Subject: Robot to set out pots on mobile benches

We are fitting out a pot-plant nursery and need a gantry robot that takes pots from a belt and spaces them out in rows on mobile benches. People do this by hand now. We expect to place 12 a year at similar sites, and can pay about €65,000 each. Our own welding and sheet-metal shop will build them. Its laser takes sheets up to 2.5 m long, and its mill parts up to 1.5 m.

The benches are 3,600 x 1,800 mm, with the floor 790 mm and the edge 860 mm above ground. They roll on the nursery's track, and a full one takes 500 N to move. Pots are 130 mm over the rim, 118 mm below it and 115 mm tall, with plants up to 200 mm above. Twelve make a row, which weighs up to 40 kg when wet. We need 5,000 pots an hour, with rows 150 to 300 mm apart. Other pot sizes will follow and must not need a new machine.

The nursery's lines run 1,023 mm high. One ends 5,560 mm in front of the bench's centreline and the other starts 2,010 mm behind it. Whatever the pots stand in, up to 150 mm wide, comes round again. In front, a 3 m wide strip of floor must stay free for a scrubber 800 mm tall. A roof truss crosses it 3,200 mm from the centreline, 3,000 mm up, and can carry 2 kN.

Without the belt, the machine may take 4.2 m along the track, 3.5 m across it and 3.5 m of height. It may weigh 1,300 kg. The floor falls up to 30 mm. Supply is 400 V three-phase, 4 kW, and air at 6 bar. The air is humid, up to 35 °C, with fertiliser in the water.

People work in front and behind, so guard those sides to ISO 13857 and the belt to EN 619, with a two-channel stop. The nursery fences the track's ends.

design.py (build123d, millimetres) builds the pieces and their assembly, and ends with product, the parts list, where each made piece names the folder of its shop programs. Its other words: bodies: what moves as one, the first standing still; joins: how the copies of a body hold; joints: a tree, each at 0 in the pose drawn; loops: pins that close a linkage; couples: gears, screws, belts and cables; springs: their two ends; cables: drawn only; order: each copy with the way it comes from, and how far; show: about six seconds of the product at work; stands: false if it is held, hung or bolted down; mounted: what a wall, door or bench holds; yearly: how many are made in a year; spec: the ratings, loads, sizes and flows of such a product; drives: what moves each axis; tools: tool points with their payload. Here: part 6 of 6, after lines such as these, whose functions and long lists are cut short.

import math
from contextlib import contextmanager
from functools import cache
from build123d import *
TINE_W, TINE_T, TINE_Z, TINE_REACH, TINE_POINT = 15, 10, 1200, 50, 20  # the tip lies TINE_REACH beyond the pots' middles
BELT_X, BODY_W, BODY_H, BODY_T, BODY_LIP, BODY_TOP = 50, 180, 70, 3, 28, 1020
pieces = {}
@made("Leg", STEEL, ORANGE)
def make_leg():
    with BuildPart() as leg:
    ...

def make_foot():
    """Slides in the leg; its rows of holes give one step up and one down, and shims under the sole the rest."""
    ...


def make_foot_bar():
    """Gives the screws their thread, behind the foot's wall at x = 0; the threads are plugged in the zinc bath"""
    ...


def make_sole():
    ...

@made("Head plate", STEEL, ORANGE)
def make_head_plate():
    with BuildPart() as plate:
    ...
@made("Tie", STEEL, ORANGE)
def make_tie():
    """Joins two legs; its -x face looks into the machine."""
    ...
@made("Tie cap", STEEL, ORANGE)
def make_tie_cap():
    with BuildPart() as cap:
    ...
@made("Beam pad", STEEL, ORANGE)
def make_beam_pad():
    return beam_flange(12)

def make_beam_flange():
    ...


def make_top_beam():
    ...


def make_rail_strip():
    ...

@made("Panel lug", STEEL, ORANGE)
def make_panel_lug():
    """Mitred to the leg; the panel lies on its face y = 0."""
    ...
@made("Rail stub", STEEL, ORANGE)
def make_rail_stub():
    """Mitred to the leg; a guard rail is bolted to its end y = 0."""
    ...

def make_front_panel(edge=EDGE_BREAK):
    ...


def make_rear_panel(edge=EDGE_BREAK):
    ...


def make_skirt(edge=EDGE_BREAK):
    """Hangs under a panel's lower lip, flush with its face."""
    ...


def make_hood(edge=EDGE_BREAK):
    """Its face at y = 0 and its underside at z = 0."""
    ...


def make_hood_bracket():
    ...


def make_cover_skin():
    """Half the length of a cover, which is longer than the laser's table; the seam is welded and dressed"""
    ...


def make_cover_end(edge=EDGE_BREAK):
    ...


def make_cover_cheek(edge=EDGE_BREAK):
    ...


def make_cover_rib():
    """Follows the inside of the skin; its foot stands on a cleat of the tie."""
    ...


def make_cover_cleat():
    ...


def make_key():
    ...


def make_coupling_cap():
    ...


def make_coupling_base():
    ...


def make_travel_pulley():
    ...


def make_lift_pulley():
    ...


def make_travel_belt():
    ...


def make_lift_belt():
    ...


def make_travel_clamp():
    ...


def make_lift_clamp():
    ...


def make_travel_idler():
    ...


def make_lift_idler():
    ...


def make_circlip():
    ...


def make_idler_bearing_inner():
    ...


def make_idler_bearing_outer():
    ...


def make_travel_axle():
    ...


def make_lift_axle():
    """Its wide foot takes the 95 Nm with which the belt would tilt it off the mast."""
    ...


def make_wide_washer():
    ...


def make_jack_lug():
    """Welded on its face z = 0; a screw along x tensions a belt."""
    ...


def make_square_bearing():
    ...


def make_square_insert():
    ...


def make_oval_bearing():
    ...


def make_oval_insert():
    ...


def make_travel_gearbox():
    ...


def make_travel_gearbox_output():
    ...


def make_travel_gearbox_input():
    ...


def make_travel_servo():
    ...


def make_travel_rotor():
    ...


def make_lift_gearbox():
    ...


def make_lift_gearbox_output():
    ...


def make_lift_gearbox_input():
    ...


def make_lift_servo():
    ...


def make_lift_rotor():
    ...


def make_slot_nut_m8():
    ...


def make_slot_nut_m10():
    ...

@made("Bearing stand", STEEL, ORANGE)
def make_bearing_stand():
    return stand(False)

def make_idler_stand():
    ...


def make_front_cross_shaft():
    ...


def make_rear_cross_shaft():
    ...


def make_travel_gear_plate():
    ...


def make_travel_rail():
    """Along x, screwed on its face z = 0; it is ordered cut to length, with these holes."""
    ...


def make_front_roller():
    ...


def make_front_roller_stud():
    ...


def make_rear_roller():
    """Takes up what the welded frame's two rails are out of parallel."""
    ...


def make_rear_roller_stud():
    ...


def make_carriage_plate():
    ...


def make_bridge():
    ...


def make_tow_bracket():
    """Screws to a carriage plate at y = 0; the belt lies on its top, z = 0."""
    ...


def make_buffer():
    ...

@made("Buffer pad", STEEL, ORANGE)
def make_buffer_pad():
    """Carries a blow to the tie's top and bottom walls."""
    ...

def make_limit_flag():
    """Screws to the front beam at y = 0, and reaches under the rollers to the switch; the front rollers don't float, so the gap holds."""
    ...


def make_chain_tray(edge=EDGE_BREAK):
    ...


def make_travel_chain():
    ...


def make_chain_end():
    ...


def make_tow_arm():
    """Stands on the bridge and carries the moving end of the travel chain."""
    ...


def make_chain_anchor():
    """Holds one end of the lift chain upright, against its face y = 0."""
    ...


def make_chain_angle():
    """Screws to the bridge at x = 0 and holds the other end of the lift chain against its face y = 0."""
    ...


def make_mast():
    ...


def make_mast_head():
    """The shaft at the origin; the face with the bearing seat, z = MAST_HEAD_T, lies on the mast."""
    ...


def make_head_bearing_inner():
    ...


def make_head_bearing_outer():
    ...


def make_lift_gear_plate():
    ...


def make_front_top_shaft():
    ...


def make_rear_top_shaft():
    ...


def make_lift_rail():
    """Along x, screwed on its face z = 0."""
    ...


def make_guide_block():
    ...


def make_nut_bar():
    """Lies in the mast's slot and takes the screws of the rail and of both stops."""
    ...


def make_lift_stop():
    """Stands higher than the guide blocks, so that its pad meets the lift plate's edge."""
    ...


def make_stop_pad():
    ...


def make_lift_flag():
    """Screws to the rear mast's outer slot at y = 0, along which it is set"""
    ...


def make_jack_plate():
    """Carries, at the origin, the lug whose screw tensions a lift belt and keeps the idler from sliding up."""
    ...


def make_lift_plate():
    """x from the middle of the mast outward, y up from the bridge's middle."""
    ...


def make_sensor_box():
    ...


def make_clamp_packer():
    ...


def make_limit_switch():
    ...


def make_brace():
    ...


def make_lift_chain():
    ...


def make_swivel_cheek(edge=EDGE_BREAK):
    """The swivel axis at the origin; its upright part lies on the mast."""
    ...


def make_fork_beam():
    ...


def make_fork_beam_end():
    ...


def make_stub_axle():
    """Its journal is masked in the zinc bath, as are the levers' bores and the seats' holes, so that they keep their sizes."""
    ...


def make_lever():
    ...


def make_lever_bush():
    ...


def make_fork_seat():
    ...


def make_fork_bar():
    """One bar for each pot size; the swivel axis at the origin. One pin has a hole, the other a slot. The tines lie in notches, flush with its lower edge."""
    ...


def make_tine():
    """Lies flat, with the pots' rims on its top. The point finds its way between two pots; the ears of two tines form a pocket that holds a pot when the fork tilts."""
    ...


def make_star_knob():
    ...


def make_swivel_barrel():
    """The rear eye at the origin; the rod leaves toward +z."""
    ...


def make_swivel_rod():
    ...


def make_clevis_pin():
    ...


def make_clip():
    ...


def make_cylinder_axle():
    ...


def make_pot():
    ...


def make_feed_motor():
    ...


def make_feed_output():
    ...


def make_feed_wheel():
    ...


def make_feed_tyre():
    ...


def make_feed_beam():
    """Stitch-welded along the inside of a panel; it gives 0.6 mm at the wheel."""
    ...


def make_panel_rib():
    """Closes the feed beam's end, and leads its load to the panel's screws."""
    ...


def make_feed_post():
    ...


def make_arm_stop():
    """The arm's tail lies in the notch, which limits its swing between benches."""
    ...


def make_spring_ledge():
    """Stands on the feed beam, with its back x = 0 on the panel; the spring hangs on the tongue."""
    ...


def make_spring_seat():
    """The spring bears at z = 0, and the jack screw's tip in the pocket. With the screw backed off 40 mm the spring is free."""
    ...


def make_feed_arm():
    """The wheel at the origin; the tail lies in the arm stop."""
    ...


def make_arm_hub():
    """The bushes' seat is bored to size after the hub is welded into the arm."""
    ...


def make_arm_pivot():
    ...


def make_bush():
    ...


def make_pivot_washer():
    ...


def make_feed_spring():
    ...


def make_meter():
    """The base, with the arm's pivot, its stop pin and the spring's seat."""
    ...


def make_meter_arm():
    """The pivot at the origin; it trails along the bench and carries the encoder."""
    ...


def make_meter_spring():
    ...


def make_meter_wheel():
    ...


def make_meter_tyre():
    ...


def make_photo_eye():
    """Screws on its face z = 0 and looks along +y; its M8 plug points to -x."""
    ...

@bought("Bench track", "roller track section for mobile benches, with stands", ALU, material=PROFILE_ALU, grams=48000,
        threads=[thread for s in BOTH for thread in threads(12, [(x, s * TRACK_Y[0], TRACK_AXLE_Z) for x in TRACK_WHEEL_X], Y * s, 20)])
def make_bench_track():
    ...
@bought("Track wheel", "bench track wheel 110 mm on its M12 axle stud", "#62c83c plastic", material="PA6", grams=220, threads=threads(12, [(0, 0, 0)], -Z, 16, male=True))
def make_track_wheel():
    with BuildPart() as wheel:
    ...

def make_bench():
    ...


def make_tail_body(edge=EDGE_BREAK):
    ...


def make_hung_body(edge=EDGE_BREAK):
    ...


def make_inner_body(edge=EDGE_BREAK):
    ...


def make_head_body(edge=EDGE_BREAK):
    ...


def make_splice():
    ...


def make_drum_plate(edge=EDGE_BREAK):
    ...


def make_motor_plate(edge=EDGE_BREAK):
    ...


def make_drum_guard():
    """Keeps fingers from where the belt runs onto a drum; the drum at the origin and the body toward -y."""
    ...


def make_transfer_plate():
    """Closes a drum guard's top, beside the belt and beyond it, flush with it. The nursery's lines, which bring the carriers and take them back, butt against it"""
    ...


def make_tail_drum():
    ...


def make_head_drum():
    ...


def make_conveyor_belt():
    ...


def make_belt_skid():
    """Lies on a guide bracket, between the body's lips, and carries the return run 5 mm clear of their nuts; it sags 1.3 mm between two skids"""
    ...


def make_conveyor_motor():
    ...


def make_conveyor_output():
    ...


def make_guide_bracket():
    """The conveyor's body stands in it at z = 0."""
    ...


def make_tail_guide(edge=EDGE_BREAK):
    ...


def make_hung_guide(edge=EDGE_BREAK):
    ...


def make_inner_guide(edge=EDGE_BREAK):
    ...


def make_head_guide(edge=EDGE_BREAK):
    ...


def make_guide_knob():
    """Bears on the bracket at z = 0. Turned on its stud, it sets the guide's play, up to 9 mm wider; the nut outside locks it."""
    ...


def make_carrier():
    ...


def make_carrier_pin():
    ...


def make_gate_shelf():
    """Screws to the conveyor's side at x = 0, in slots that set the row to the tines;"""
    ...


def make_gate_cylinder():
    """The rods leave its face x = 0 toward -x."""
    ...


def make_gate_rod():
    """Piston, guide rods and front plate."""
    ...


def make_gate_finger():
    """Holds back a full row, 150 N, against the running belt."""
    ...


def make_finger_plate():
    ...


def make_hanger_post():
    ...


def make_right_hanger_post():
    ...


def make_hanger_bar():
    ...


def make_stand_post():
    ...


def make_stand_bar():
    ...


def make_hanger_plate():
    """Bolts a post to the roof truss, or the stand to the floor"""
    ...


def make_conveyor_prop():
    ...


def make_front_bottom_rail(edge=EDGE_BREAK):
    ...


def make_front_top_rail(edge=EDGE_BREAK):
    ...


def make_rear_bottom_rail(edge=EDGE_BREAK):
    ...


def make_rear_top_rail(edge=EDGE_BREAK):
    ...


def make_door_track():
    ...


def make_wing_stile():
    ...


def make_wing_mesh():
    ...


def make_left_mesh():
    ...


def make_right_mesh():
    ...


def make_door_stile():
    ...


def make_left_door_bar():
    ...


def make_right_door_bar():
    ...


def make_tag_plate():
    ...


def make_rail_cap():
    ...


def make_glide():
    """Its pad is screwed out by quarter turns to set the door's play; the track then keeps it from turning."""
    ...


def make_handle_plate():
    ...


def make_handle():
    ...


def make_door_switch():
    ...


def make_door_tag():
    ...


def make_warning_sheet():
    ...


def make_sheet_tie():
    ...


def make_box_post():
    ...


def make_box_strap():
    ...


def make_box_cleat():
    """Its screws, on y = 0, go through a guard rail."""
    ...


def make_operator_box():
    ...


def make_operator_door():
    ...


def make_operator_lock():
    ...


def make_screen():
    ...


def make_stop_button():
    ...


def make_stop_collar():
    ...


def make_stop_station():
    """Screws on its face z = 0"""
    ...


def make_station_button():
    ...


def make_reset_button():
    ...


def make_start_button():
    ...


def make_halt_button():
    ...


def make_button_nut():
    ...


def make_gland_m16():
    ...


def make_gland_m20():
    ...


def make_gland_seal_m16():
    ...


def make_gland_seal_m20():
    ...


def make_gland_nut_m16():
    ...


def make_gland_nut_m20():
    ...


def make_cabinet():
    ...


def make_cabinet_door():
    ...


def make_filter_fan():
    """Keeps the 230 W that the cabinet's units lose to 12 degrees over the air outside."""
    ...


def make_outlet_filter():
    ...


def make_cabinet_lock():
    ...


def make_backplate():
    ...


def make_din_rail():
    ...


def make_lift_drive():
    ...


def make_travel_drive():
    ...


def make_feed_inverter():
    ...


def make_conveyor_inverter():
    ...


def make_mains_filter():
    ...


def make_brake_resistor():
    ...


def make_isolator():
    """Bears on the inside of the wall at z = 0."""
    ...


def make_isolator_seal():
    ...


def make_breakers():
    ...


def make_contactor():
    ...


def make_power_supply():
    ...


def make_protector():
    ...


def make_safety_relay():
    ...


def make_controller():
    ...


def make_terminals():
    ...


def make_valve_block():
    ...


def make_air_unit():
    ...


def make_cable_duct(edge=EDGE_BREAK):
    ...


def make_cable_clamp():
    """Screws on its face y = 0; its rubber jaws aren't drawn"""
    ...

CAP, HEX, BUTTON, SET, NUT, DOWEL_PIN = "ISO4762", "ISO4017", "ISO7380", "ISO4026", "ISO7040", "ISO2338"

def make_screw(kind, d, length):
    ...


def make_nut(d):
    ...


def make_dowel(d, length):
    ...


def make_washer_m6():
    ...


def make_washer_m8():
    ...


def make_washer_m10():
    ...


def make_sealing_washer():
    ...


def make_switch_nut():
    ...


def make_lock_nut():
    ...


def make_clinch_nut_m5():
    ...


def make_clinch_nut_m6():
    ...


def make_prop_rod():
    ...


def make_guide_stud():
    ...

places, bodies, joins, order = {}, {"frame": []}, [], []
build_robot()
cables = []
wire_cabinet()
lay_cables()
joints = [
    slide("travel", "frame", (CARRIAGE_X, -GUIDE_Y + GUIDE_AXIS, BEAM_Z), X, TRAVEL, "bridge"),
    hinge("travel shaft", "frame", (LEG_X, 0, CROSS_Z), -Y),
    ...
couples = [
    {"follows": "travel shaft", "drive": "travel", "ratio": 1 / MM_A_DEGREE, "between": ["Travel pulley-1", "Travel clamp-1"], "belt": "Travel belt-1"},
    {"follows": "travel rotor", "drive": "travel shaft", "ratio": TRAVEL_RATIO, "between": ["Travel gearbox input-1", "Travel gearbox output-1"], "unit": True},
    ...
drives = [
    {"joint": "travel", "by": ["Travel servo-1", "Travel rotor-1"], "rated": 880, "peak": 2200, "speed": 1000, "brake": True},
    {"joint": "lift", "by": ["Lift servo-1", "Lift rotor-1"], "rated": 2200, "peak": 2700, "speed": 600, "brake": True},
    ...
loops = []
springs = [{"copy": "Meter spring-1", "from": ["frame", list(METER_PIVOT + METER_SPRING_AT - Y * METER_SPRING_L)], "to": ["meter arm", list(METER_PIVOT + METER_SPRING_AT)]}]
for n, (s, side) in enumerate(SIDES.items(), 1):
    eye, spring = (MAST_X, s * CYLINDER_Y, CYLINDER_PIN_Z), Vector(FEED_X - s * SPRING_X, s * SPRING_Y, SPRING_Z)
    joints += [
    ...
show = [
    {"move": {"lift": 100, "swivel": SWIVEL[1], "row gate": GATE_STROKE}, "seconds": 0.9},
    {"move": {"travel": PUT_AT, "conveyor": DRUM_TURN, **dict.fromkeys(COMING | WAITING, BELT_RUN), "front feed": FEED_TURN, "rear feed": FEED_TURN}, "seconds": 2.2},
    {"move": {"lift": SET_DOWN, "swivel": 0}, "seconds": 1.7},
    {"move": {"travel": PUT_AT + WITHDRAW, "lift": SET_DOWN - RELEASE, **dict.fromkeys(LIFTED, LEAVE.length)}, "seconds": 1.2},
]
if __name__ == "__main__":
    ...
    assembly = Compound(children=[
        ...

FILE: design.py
        *[place * make_sole() for place in places["Sole"]],  # Sole
        *[place * make_foot() for place in places["Foot"]],  # Foot
        *[place * make_foot_bar() for place in places["Foot bar"]],  # Foot bar
        *[place * make_cover_cleat() for place in places["Cover cleat"]],  # Cover cleat
        *[place * make_idler_stand() for place in places["Idler stand"]],  # Idler stand
        *[place * make_jack_lug() for place in places["Jack lug"]],  # Jack lug
        *[place * make_top_beam() for place in places["Top beam"]],  # Top beam
        *[place * make_beam_flange() for place in places["Beam flange"]],  # Beam flange
        *[place * make_rail_strip() for place in places["Rail strip"]],  # Rail strip
        *[place * make_hood_bracket() for place in places["Hood bracket"]],  # Hood bracket
        *[place * make_front_panel() for place in places["Front panel"]],  # Front panel
        *[place * make_feed_beam() for place in places["Feed beam"]],  # Feed beam
        *[place * make_panel_rib() for place in places["Panel rib"]],  # Panel rib
        *[place * make_feed_post() for place in places["Feed post"]],  # Feed post
        *[place * make_arm_stop() for place in places["Arm stop"]],  # Arm stop
        *[place * make_spring_ledge() for place in places["Spring ledge"]],  # Spring ledge
        *[place * make_skirt() for place in places["Skirt"]],  # Skirt
        *[place * make_washer_m10() for place in places["Washer M10"]],  # Washer M10
        *[place * make_feed_spring() for place in places["Feed spring"]],  # Feed spring
        *[place * make_spring_seat() for place in places["Spring seat"]],  # Spring seat
        *[place * make_arm_pivot() for place in places["Arm pivot"]],  # Arm pivot
        *[place * make_arm_hub() for place in places["Arm hub"]],  # Arm hub
        *[place * make_feed_arm() for place in places["Feed arm"]],  # Feed arm
        *[place * make_feed_motor() for place in places["Feed motor"]],  # Feed motor
        *[place * make_feed_output() for place in places["Feed output"]],  # Feed output
        *[place * make_feed_wheel() for place in places["Feed wheel"]],  # Feed wheel
        *[place * make_feed_tyre() for place in places["Feed tyre"]],  # Feed tyre
        *[place * make_bush() for place in places["Bush"]],  # Bush
        *[place * make_pivot_washer() for place in places["Pivot washer"]],  # Pivot washer
        *[place * make_lock_nut() for place in places["Lock nut"]],  # Lock nut
        *[place * make_rear_panel() for place in places["Rear panel"]],  # Rear panel
        *[place * make_meter() for place in places["Meter"]],  # Meter
        *[place * make_meter_spring() for place in places["Meter spring"]],  # Meter spring
        *[place * make_meter_arm() for place in places["Meter arm"]],  # Meter arm
        *[place * make_meter_wheel() for place in places["Meter wheel"]],  # Meter wheel
        *[place * make_meter_tyre() for place in places["Meter tyre"]],  # Meter tyre
        *[place * make_photo_eye() for place in places["Photo eye"]],  # Photo eye
        *[place * make_limit_flag() for place in places["Limit flag"]],  # Limit flag
        *[place * make_bridge() for place in places["Bridge"]],  # Bridge
        *[place * make_slot_nut_m8() for place in places["Slot nut M8"]],  # Slot nut M8
        *[place * make_lift_plate() for place in places["Lift plate"]],  # Lift plate
        *[place * make_clamp_packer() for place in places["Clamp packer"]],  # Clamp packer
        *[place * make_carriage_plate() for place in places["Carriage plate"]],  # Carriage plate
        *[place * make_front_roller_stud() for place in places["Front roller stud"]],  # Front roller stud
        *[place * make_front_roller() for place in places["Front roller"]],  # Front roller
        *[place * make_tow_bracket() for place in places["Tow bracket"]],  # Tow bracket
        *[place * make_travel_rail() for place in places["Travel rail"]],  # Travel rail
        *[place * make_rear_roller_stud() for place in places["Rear roller stud"]],  # Rear roller stud
        *[place * make_rear_roller() for place in places["Rear roller"]],  # Rear roller
        *[place * make_limit_switch() for place in places["Limit switch"]],  # Limit switch
        *[place * make_switch_nut() for place in places["Switch nut"]],  # Switch nut
        *[place * make_sensor_box() for place in places["Sensor box"]],  # Sensor box
        *[place * make_tow_arm() for place in places["Tow arm"]],  # Tow arm
        *[place * make_chain_end() for place in places["Chain end"]],  # Chain end
        *[place * make_chain_angle() for place in places["Chain angle"]],  # Chain angle
        *[place * make_washer_m8() for place in places["Washer M8"]],  # Washer M8
        *[place * make_buffer() for place in places["Buffer"]],  # Buffer
        *[place * make_chain_tray() for place in places["Chain tray"]],  # Chain tray
        *[place * make_travel_chain() for place in places["Travel chain"]],  # Travel chain
        *[place * make_square_bearing() for place in places["Square bearing"]],  # Square bearing
        *[place * make_square_insert() for place in places["Square insert"]],  # Square insert
        *[place * make_front_cross_shaft() for place in places["Front cross shaft"]],  # Front cross shaft
        *[place * make_rear_cross_shaft() for place in places["Rear cross shaft"]],  # Rear cross shaft
        *[place * make_coupling_base() for place in places["Coupling base"]],  # Coupling base
        *[place * make_coupling_cap() for place in places["Coupling cap"]],  # Coupling cap
        *[place * make_key() for place in places["Key"]],  # Key
        *[place * make_travel_pulley() for place in places["Travel pulley"]],  # Travel pulley
        *[place * make_travel_gear_plate() for place in places["Travel gear plate"]],  # Travel gear plate
        *[place * make_travel_gearbox() for place in places["Travel gearbox"]],  # Travel gearbox
        *[place * make_travel_gearbox_output() for place in places["Travel gearbox output"]],  # Travel gearbox output
        *[place * make_travel_gearbox_input() for place in places["Travel gearbox input"]],  # Travel gearbox input
        *[place * make_travel_servo() for place in places["Travel servo"]],  # Travel servo
        *[place * make_travel_rotor() for place in places["Travel rotor"]],  # Travel rotor
        *[place * make_travel_idler() for place in places["Travel idler"]],  # Travel idler
        *[place * make_idler_bearing_inner() for place in places["Idler bearing inner"]],  # Idler bearing inner
        *[place * make_idler_bearing_outer() for place in places["Idler bearing outer"]],  # Idler bearing outer
        *[place * make_circlip() for place in places["Circlip"]],  # Circlip
        *[place * make_travel_axle() for place in places["Travel axle"]],  # Travel axle
        *[place * make_wide_washer() for place in places["Wide washer"]],  # Wide washer
        *[place * make_travel_belt() for place in places["Travel belt"]],  # Travel belt
        *[place * make_travel_clamp() for place in places["Travel clamp"]],  # Travel clamp
        *[place * make_mast() for place in places["Mast"]],  # Mast
        *[place * make_nut_bar() for place in places["Nut bar"]],  # Nut bar
        *[place * make_slot_nut_m10() for place in places["Slot nut M10"]],  # Slot nut M10
        *[place * make_lift_rail() for place in places["Lift rail"]],  # Lift rail
        *[place * make_guide_block() for place in places["Guide block"]],  # Guide block
        *[place * make_lift_stop() for place in places["Lift stop"]],  # Lift stop
        *[place * make_stop_pad() for place in places["Stop pad"]],  # Stop pad
        *[place * make_lift_idler() for place in places["Lift idler"]],  # Lift idler
        *[place * make_lift_axle() for place in places["Lift axle"]],  # Lift axle
        *[place * make_jack_plate() for place in places["Jack plate"]],  # Jack plate
        *[place * make_lift_flag() for place in places["Lift flag"]],  # Lift flag
        *[place * make_brace() for place in places["Brace"]],  # Brace
        *[place * make_chain_anchor() for place in places["Chain anchor"]],  # Chain anchor
        *[place * make_lift_chain() for place in places["Lift chain"]],  # Lift chain
        *[place * make_front_top_shaft() for place in places["Front top shaft"]],  # Front top shaft
        *[place * make_rear_top_shaft() for place in places["Rear top shaft"]],  # Rear top shaft
        *[place * make_lift_pulley() for place in places["Lift pulley"]],  # Lift pulley
        *[place * make_mast_head() for place in places["Mast head"]],  # Mast head
        *[place * make_head_bearing_inner() for place in places["Head bearing inner"]],  # Head bearing inner
        *[place * make_head_bearing_outer() for place in places["Head bearing outer"]],  # Head bearing outer
        *[place * make_lift_gear_plate() for place in places["Lift gear plate"]],  # Lift gear plate
        *[place * make_lift_gearbox() for place in places["Lift gearbox"]],  # Lift gearbox
        *[place * make_lift_gearbox_output() for place in places["Lift gearbox output"]],  # Lift gearbox output
        *[place * make_lift_gearbox_input() for place in places["Lift gearbox input"]],  # Lift gearbox input
        *[place * make_lift_servo() for place in places["Lift servo"]],  # Lift servo
        *[place * make_lift_rotor() for place in places["Lift rotor"]],  # Lift rotor
        *[place * make_lift_belt() for place in places["Lift belt"]],  # Lift belt
        *[place * make_lift_clamp() for place in places["Lift clamp"]],  # Lift clamp
        *[place * make_fork_beam() for place in places["Fork beam"]],  # Fork beam
        *[place * make_fork_beam_end() for place in places["Fork beam end"]],  # Fork beam end
        *[place * make_stub_axle() for place in places["Stub axle"]],  # Stub axle
        *[place * make_lever() for place in places["Lever"]],  # Lever
        *[place * make_fork_seat() for place in places["Fork seat"]],  # Fork seat
        *[place * make_lever_bush() for place in places["Lever bush"]],  # Lever bush
        *[place * make_swivel_cheek() for place in places["Swivel cheek"]],  # Swivel cheek
        *[place * make_swivel_barrel() for place in places["Swivel barrel"]],  # Swivel barrel
        *[place * make_swivel_rod() for place in places["Swivel rod"]],  # Swivel rod
        *[place * make_cylinder_axle() for place in places["Cylinder axle"]],  # Cylinder axle
        *[place * make_clevis_pin() for place in places["Clevis pin"]],  # Clevis pin
        *[place * make_clip() for place in places["Clip"]],  # Clip
        *[place * make_front_bottom_rail() for place in places["Front bottom rail"]],  # Front bottom rail
        *[place * make_door_track() for place in places["Door track"]],  # Door track
        *[place * make_rail_cap() for place in places["Rail cap"]],  # Rail cap
        *[place * make_front_top_rail() for place in places["Front top rail"]],  # Front top rail
        *[place * make_door_stile() for place in places["Door stile"]],  # Door stile
        *[place * make_left_door_bar() for place in places["Left door bar"]],  # Left door bar
        *[place * make_handle_plate() for place in places["Handle plate"]],  # Handle plate
        *[place * make_tag_plate() for place in places["Tag plate"]],  # Tag plate
        *[place * make_left_mesh() for place in places["Left mesh"]],  # Left mesh
        *[place * make_handle() for place in places["Handle"]],  # Handle
        *[place * make_glide() for place in places["Glide"]],  # Glide
        *[place * make_door_tag() for place in places["Door tag"]],  # Door tag
        *[place * make_warning_sheet() for place in places["Warning sheet"]],  # Warning sheet
        *[place * make_sheet_tie() for place in places["Sheet tie"]],  # Sheet tie
        *[place * make_right_door_bar() for place in places["Right door bar"]],  # Right door bar
        *[place * make_right_mesh() for place in places["Right mesh"]],  # Right mesh
        *[place * make_wing_mesh() for place in places["Wing mesh"]],  # Wing mesh
        *[place * make_wing_stile() for place in places["Wing stile"]],  # Wing stile
        *[place * make_door_switch() for place in places["Door switch"]],  # Door switch
        *[place * make_rear_bottom_rail() for place in places["Rear bottom rail"]],  # Rear bottom rail

        *[place * make_rear_top_rail() for place in places["Rear top rail"]],  # Rear top rail
        *[place * make_hanger_bar() for place in places["Hanger bar"]],  # Hanger bar
        *[place * make_hanger_post() for place in places["Hanger post"]],  # Hanger post
        *[place * make_hanger_plate() for place in places["Hanger plate"]],  # Hanger plate
        *[place * make_right_hanger_post() for place in places["Right hanger post"]],  # Right hanger post
        *[place * make_stand_post() for place in places["Stand post"]],  # Stand post
        *[place * make_stand_bar() for place in places["Stand bar"]],  # Stand bar
        *[place * make_conveyor_prop() for place in places["Conveyor prop"]],  # Conveyor prop
        *[place * make_inner_body() for place in places["Inner body"]],  # Inner body
        *[place * make_clinch_nut_m6() for place in places["Clinch nut M6"]],  # Clinch nut M6
        *[place * make_guide_bracket() for place in places["Guide bracket"]],  # Guide bracket
        *[place * make_belt_skid() for place in places["Belt skid"]],  # Belt skid
        *[place * make_prop_rod() for place in places["Prop rod"]],  # Prop rod
        *[place * make_head_body() for place in places["Head body"]],  # Head body
        *[place * make_hung_body() for place in places["Hung body"]],  # Hung body
        *[place * make_tail_body() for place in places["Tail body"]],  # Tail body
        *[place * make_splice() for place in places["Splice"]],  # Splice
        *[place * make_drum_plate() for place in places["Drum plate"]],  # Drum plate
        *[place * make_oval_bearing() for place in places["Oval bearing"]],  # Oval bearing
        *[place * make_oval_insert() for place in places["Oval insert"]],  # Oval insert
        *[place * make_washer_m6() for place in places["Washer M6"]],  # Washer M6
        *[place * make_tail_drum() for place in places["Tail drum"]],  # Tail drum
        *[place * make_head_drum() for place in places["Head drum"]],  # Head drum
        *[place * make_motor_plate() for place in places["Motor plate"]],  # Motor plate
        *[place * make_conveyor_motor() for place in places["Conveyor motor"]],  # Conveyor motor
        *[place * make_conveyor_output() for place in places["Conveyor output"]],  # Conveyor output
        *[place * make_conveyor_belt() for place in places["Conveyor belt"]],  # Conveyor belt
        *[place * make_drum_guard() for place in places["Drum guard"]],  # Drum guard
        *[place * make_transfer_plate() for place in places["Transfer plate"]],  # Transfer plate
        *[place * make_tail_guide() for place in places["Tail guide"]],  # Tail guide
        *[place * make_guide_stud() for place in places["Guide stud"]],  # Guide stud
        *[place * make_guide_knob() for place in places["Guide knob"]],  # Guide knob
        *[place * make_hung_guide() for place in places["Hung guide"]],  # Hung guide
        *[place * make_inner_guide() for place in places["Inner guide"]],  # Inner guide
        *[place * make_head_guide() for place in places["Head guide"]],  # Head guide
        *[place * make_gate_shelf() for place in places["Gate shelf"]],  # Gate shelf
        *[place * make_gate_cylinder() for place in places["Gate cylinder"]],  # Gate cylinder
        *[place * make_gate_rod() for place in places["Gate rod"]],  # Gate rod
        *[place * make_finger_plate() for place in places["Finger plate"]],  # Finger plate
        *[place * make_gate_finger() for place in places["Gate finger"]],  # Gate finger
        *[place * make_stop_station() for place in places["Stop station"]],  # Stop station
        *[place * make_station_button() for place in places["Station button"]],  # Station button
        *[place * make_fork_bar() for place in places["Fork bar"]],  # Fork bar
        *[place * make_tine() for place in places["Tine"]],  # Tine
        *[place * make_star_knob() for place in places["Star knob"]],  # Star knob
        *[place * make_box_post() for place in places["Box post"]],  # Box post
        *[place * make_box_cleat() for place in places["Box cleat"]],  # Box cleat
        *[place * make_box_strap() for place in places["Box strap"]],  # Box strap
        *[place * make_operator_box() for place in places["Operator box"]],  # Operator box
        *[place * make_gland_seal_m16() for place in places["Gland seal M16"]],  # Gland seal M16
        *[place * make_gland_m16() for place in places["Gland M16"]],  # Gland M16
        *[place * make_gland_nut_m16() for place in places["Gland nut M16"]],  # Gland nut M16
        *[place * make_sealing_washer() for place in places["Sealing washer"]],  # Sealing washer
        *[place * make_operator_door() for place in places["Operator door"]],  # Operator door
        *[place * make_operator_lock() for place in places["Operator lock"]],  # Operator lock
        *[place * make_screen() for place in places["Screen"]],  # Screen
        *[place * make_stop_collar() for place in places["Stop collar"]],  # Stop collar
        *[place * make_stop_button() for place in places["Stop button"]],  # Stop button
        *[place * make_reset_button() for place in places["Reset button"]],  # Reset button
        *[place * make_start_button() for place in places["Start button"]],  # Start button
        *[place * make_halt_button() for place in places["Halt button"]],  # Halt button
        *[place * make_button_nut() for place in places["Button nut"]],  # Button nut
        *[place * make_cabinet() for place in places["Cabinet"]],  # Cabinet
        *[place * make_backplate() for place in places["Backplate"]],  # Backplate
        *[place * make_clinch_nut_m5() for place in places["Clinch nut M5"]],  # Clinch nut M5
        *[place * make_gland_seal_m20() for place in places["Gland seal M20"]],  # Gland seal M20
        *[place * make_gland_m20() for place in places["Gland M20"]],  # Gland M20
        *[place * make_gland_nut_m20() for place in places["Gland nut M20"]],  # Gland nut M20
        *[place * make_din_rail() for place in places["DIN rail"]],  # DIN rail
        *[place * make_lift_drive() for place in places["Lift drive"]],  # Lift drive
        *[place * make_travel_drive() for place in places["Travel drive"]],  # Travel drive
        *[place * make_feed_inverter() for place in places["Feed inverter"]],  # Feed inverter
        *[place * make_conveyor_inverter() for place in places["Conveyor inverter"]],  # Conveyor inverter
        *[place * make_mains_filter() for place in places["Mains filter"]],  # Mains filter
        *[place * make_brake_resistor() for place in places["Brake resistor"]],  # Brake resistor
        *[place * make_breakers() for place in places["Breakers"]],  # Breakers
        *[place * make_contactor() for place in places["Contactor"]],  # Contactor
        *[place * make_power_supply() for place in places["Power supply"]],  # Power supply
        *[place * make_safety_relay() for place in places["Safety relay"]],  # Safety relay
        *[place * make_controller() for place in places["Controller"]],  # Controller
        *[place * make_terminals() for place in places["Terminals"]],  # Terminals
        *[place * make_protector() for place in places["Protector"]],  # Protector
        *[place * make_isolator() for place in places["Isolator"]],  # Isolator
        *[place * make_isolator_seal() for place in places["Isolator seal"]],  # Isolator seal
        *[place * make_filter_fan() for place in places["Filter fan"]],  # Filter fan
        *[place * make_outlet_filter() for place in places["Outlet filter"]],  # Outlet filter
        *[place * make_cabinet_door() for place in places["Cabinet door"]],  # Cabinet door
        *[place * make_cabinet_lock() for place in places["Cabinet lock"]],  # Cabinet lock
        *[place * make_valve_block() for place in places["Valve block"]],  # Valve block
        *[place * make_air_unit() for place in places["Air unit"]],  # Air unit
        *[place * make_cable_duct() for place in places["Cable duct"]],  # Cable duct
        *[place * make_cable_clamp() for place in places["Cable clamp"]],  # Cable clamp
        *[place * make_cover_skin() for place in places["Cover skin"]],  # Cover skin
        *[place * make_cover_rib() for place in places["Cover rib"]],  # Cover rib
        *[place * make_cover_cheek() for place in places["Cover cheek"]],  # Cover cheek
        *[place * make_cover_end() for place in places["Cover end"]],  # Cover end
        *[place * make_hood() for place in places["Hood"]],  # Hood
        *[place * make_carrier() for place in places["Carrier"]],  # Carrier
        *[place * make_carrier_pin() for place in places["Carrier pin"]],  # Carrier pin
        *[place * make_bench() for place in places["Bench"]],  # Bench
        *[place * make_pot() for place in places["Pot"]],  # Pot
        *[place * make_screw(BUTTON, 4, 8) for place in places["Button screw M4x8"]],  # Button screw M4x8
        *[place * make_screw(BUTTON, 4, 10) for place in places["Button screw M4x10"]],  # Button screw M4x10
        *[place * make_screw(BUTTON, 4, 16) for place in places["Button screw M4x16"]],  # Button screw M4x16
        *[place * make_screw(BUTTON, 5, 6) for place in places["Button screw M5x6"]],  # Button screw M5x6
        *[place * make_screw(BUTTON, 5, 8) for place in places["Button screw M5x8"]],  # Button screw M5x8
        *[place * make_screw(BUTTON, 5, 10) for place in places["Button screw M5x10"]],  # Button screw M5x10
        *[place * make_screw(BUTTON, 5, 16) for place in places["Button screw M5x16"]],  # Button screw M5x16
        *[place * make_screw(BUTTON, 6, 10) for place in places["Button screw M6x10"]],  # Button screw M6x10
        *[place * make_screw(BUTTON, 6, 12) for place in places["Button screw M6x12"]],  # Button screw M6x12
        *[place * make_screw(BUTTON, 6, 14) for place in places["Button screw M6x14"]],  # Button screw M6x14
        *[place * make_screw(BUTTON, 6, 16) for place in places["Button screw M6x16"]],  # Button screw M6x16
        *[place * make_screw(BUTTON, 8, 12) for place in places["Button screw M8x12"]],  # Button screw M8x12
        *[place * make_screw(BUTTON, 8, 20) for place in places["Button screw M8x20"]],  # Button screw M8x20
        *[place * make_screw(BUTTON, 10, 16) for place in places["Button screw M10x16"]],  # Button screw M10x16
        *[place * make_screw(BUTTON, 10, 20) for place in places["Button screw M10x20"]],  # Button screw M10x20
        *[place * make_screw(BUTTON, 10, 25) for place in places["Button screw M10x25"]],  # Button screw M10x25
        *[place * make_screw(CAP, 4, 6) for place in places["Cap screw M4x6"]],  # Cap screw M4x6
        *[place * make_screw(CAP, 5, 8) for place in places["Cap screw M5x8"]],  # Cap screw M5x8
        *[place * make_screw(CAP, 5, 50) for place in places["Cap screw M5x50"]],  # Cap screw M5x50
        *[place * make_screw(CAP, 6, 12) for place in places["Cap screw M6x12"]],  # Cap screw M6x12
        *[place * make_screw(CAP, 6, 14) for place in places["Cap screw M6x14"]],  # Cap screw M6x14
        *[place * make_screw(CAP, 6, 16) for place in places["Cap screw M6x16"]],  # Cap screw M6x16
        *[place * make_screw(CAP, 6, 20) for place in places["Cap screw M6x20"]],  # Cap screw M6x20
        *[place * make_screw(CAP, 6, 25) for place in places["Cap screw M6x25"]],  # Cap screw M6x25
        *[place * make_screw(CAP, 6, 50) for place in places["Cap screw M6x50"]],  # Cap screw M6x50
        *[place * make_screw(CAP, 8, 12) for place in places["Cap screw M8x12"]],  # Cap screw M8x12
        *[place * make_screw(CAP, 8, 16) for place in places["Cap screw M8x16"]],  # Cap screw M8x16
        *[place * make_screw(CAP, 8, 20) for place in places["Cap screw M8x20"]],  # Cap screw M8x20
        *[place * make_screw(CAP, 8, 25) for place in places["Cap screw M8x25"]],  # Cap screw M8x25
        *[place * make_screw(CAP, 8, 30) for place in places["Cap screw M8x30"]],  # Cap screw M8x30
        *[place * make_screw(CAP, 8, 35) for place in places["Cap screw M8x35"]],  # Cap screw M8x35
        *[place * make_screw(CAP, 8, 65) for place in places["Cap screw M8x65"]],  # Cap screw M8x65
        *[place * make_screw(CAP, 10, 20) for place in places["Cap screw M10x20"]],  # Cap screw M10x20
        *[place * make_screw(CAP, 10, 40) for place in places["Cap screw M10x40"]],  # Cap screw M10x40
        *[place * make_screw(CAP, 12, 25) for place in places["Cap screw M12x25"]],  # Cap screw M12x25
        *[place * make_dowel(8, 30) for place in places["Dowel 8x30"]],  # Dowel 8x30
        *[place * make_dowel(10, 20) for place in places["Dowel 10x20"]],  # Dowel 10x20
        *[place * make_dowel(12, 28) for place in places["Dowel 12x28"]],  # Dowel 12x28
        *[place * make_screw(HEX, 5, 10) for place in places["Hex bolt M5x10"]],  # Hex bolt M5x10
        *[place * make_screw(HEX, 8, 16) for place in places["Hex bolt M8x16"]],  # Hex bolt M8x16
        *[place * make_screw(HEX, 8, 50) for place in places["Hex bolt M8x50"]],  # Hex bolt M8x50
        *[place * make_screw(HEX, 8, 60) for place in places["Hex bolt M8x60"]],  # Hex bolt M8x60
        *[place * make_screw(HEX, 8, 100) for place in places["Hex bolt M8x100"]],  # Hex bolt M8x100
        *[place * make_screw(HEX, 8, 120) for place in places["Hex bolt M8x120"]],  # Hex bolt M8x120
        *[place * make_screw(HEX, 10, 20) for place in places["Hex bolt M10x20"]],  # Hex bolt M10x20
        *[place * make_screw(HEX, 10, 25) for place in places["Hex bolt M10x25"]],  # Hex bolt M10x25
        *[place * make_screw(HEX, 10, 75) for place in places["Hex bolt M10x75"]],  # Hex bolt M10x75
        *[place * make_screw(HEX, 10, 80) for place in places["Hex bolt M10x80"]],  # Hex bolt M10x80
        *[place * make_screw(HEX, 10, 100) for place in places["Hex bolt M10x100"]],  # Hex bolt M10x100
        *[place * make_screw(HEX, 12, 25) for place in places["Hex bolt M12x25"]],  # Hex bolt M12x25
        *[place * make_screw(HEX, 12, 60) for place in places["Hex bolt M12x60"]],  # Hex bolt M12x60
        *[place * make_screw(HEX, 12, 130) for place in places["Hex bolt M12x130"]],  # Hex bolt M12x130
        *[place * make_nut(6) for place in places["Nut M6"]],  # Nut M6
        *[place * make_nut(8) for place in places["Nut M8"]],  # Nut M8
        *[place * make_nut(10) for place in places["Nut M10"]],  # Nut M10
        *[place * make_nut(12) for place in places["Nut M12"]],  # Nut M12
        *[place * make_screw(SET, 6, 8) for place in places["Set screw M6x8"]],  # Set screw M6x8
        *[place * make_screw(SET, 6, 10) for place in places["Set screw M6x10"]],  # Set screw M6x10
        *[place * make_screw(SET, 8, 12) for place in places["Set screw M8x12"]],  # Set screw M8x12
        *[place * make_screw(SET, 8, 16) for place in places["Set screw M8x16"]],  # Set screw M8x16
    ])

product = {
    "name": "Greenhouse pot spacing gantry robot",
    "yearly": 12,
    "pieces": pieces,
    "bodies": bodies,
    "joins": joins,
    "joints": joints,
    "loops": loops,
    "couples": couples,
    "springs": springs,
    "drives": drives,
    "tools": [{"on": "Fork bar-1", "at": [BELT_X, 0, TINE_Z], "payload_kg": 40}],
    "cables": cables,
    "order": order,
    "show": show,
    "stands": False,  # bolted to the floor and the roof truss; the anchors aren't drawn
    "mounted": [f"{name}-{n + 1}" for name in ("Sole", "Hanger plate", "Bench track") for n in range(len(places[name]))],
    "spec": {"grams": 1070000 + 60000, "volts": 400, "watts": 4000},  # mass: an estimate, with the conveyor and the track section; and one bench
}
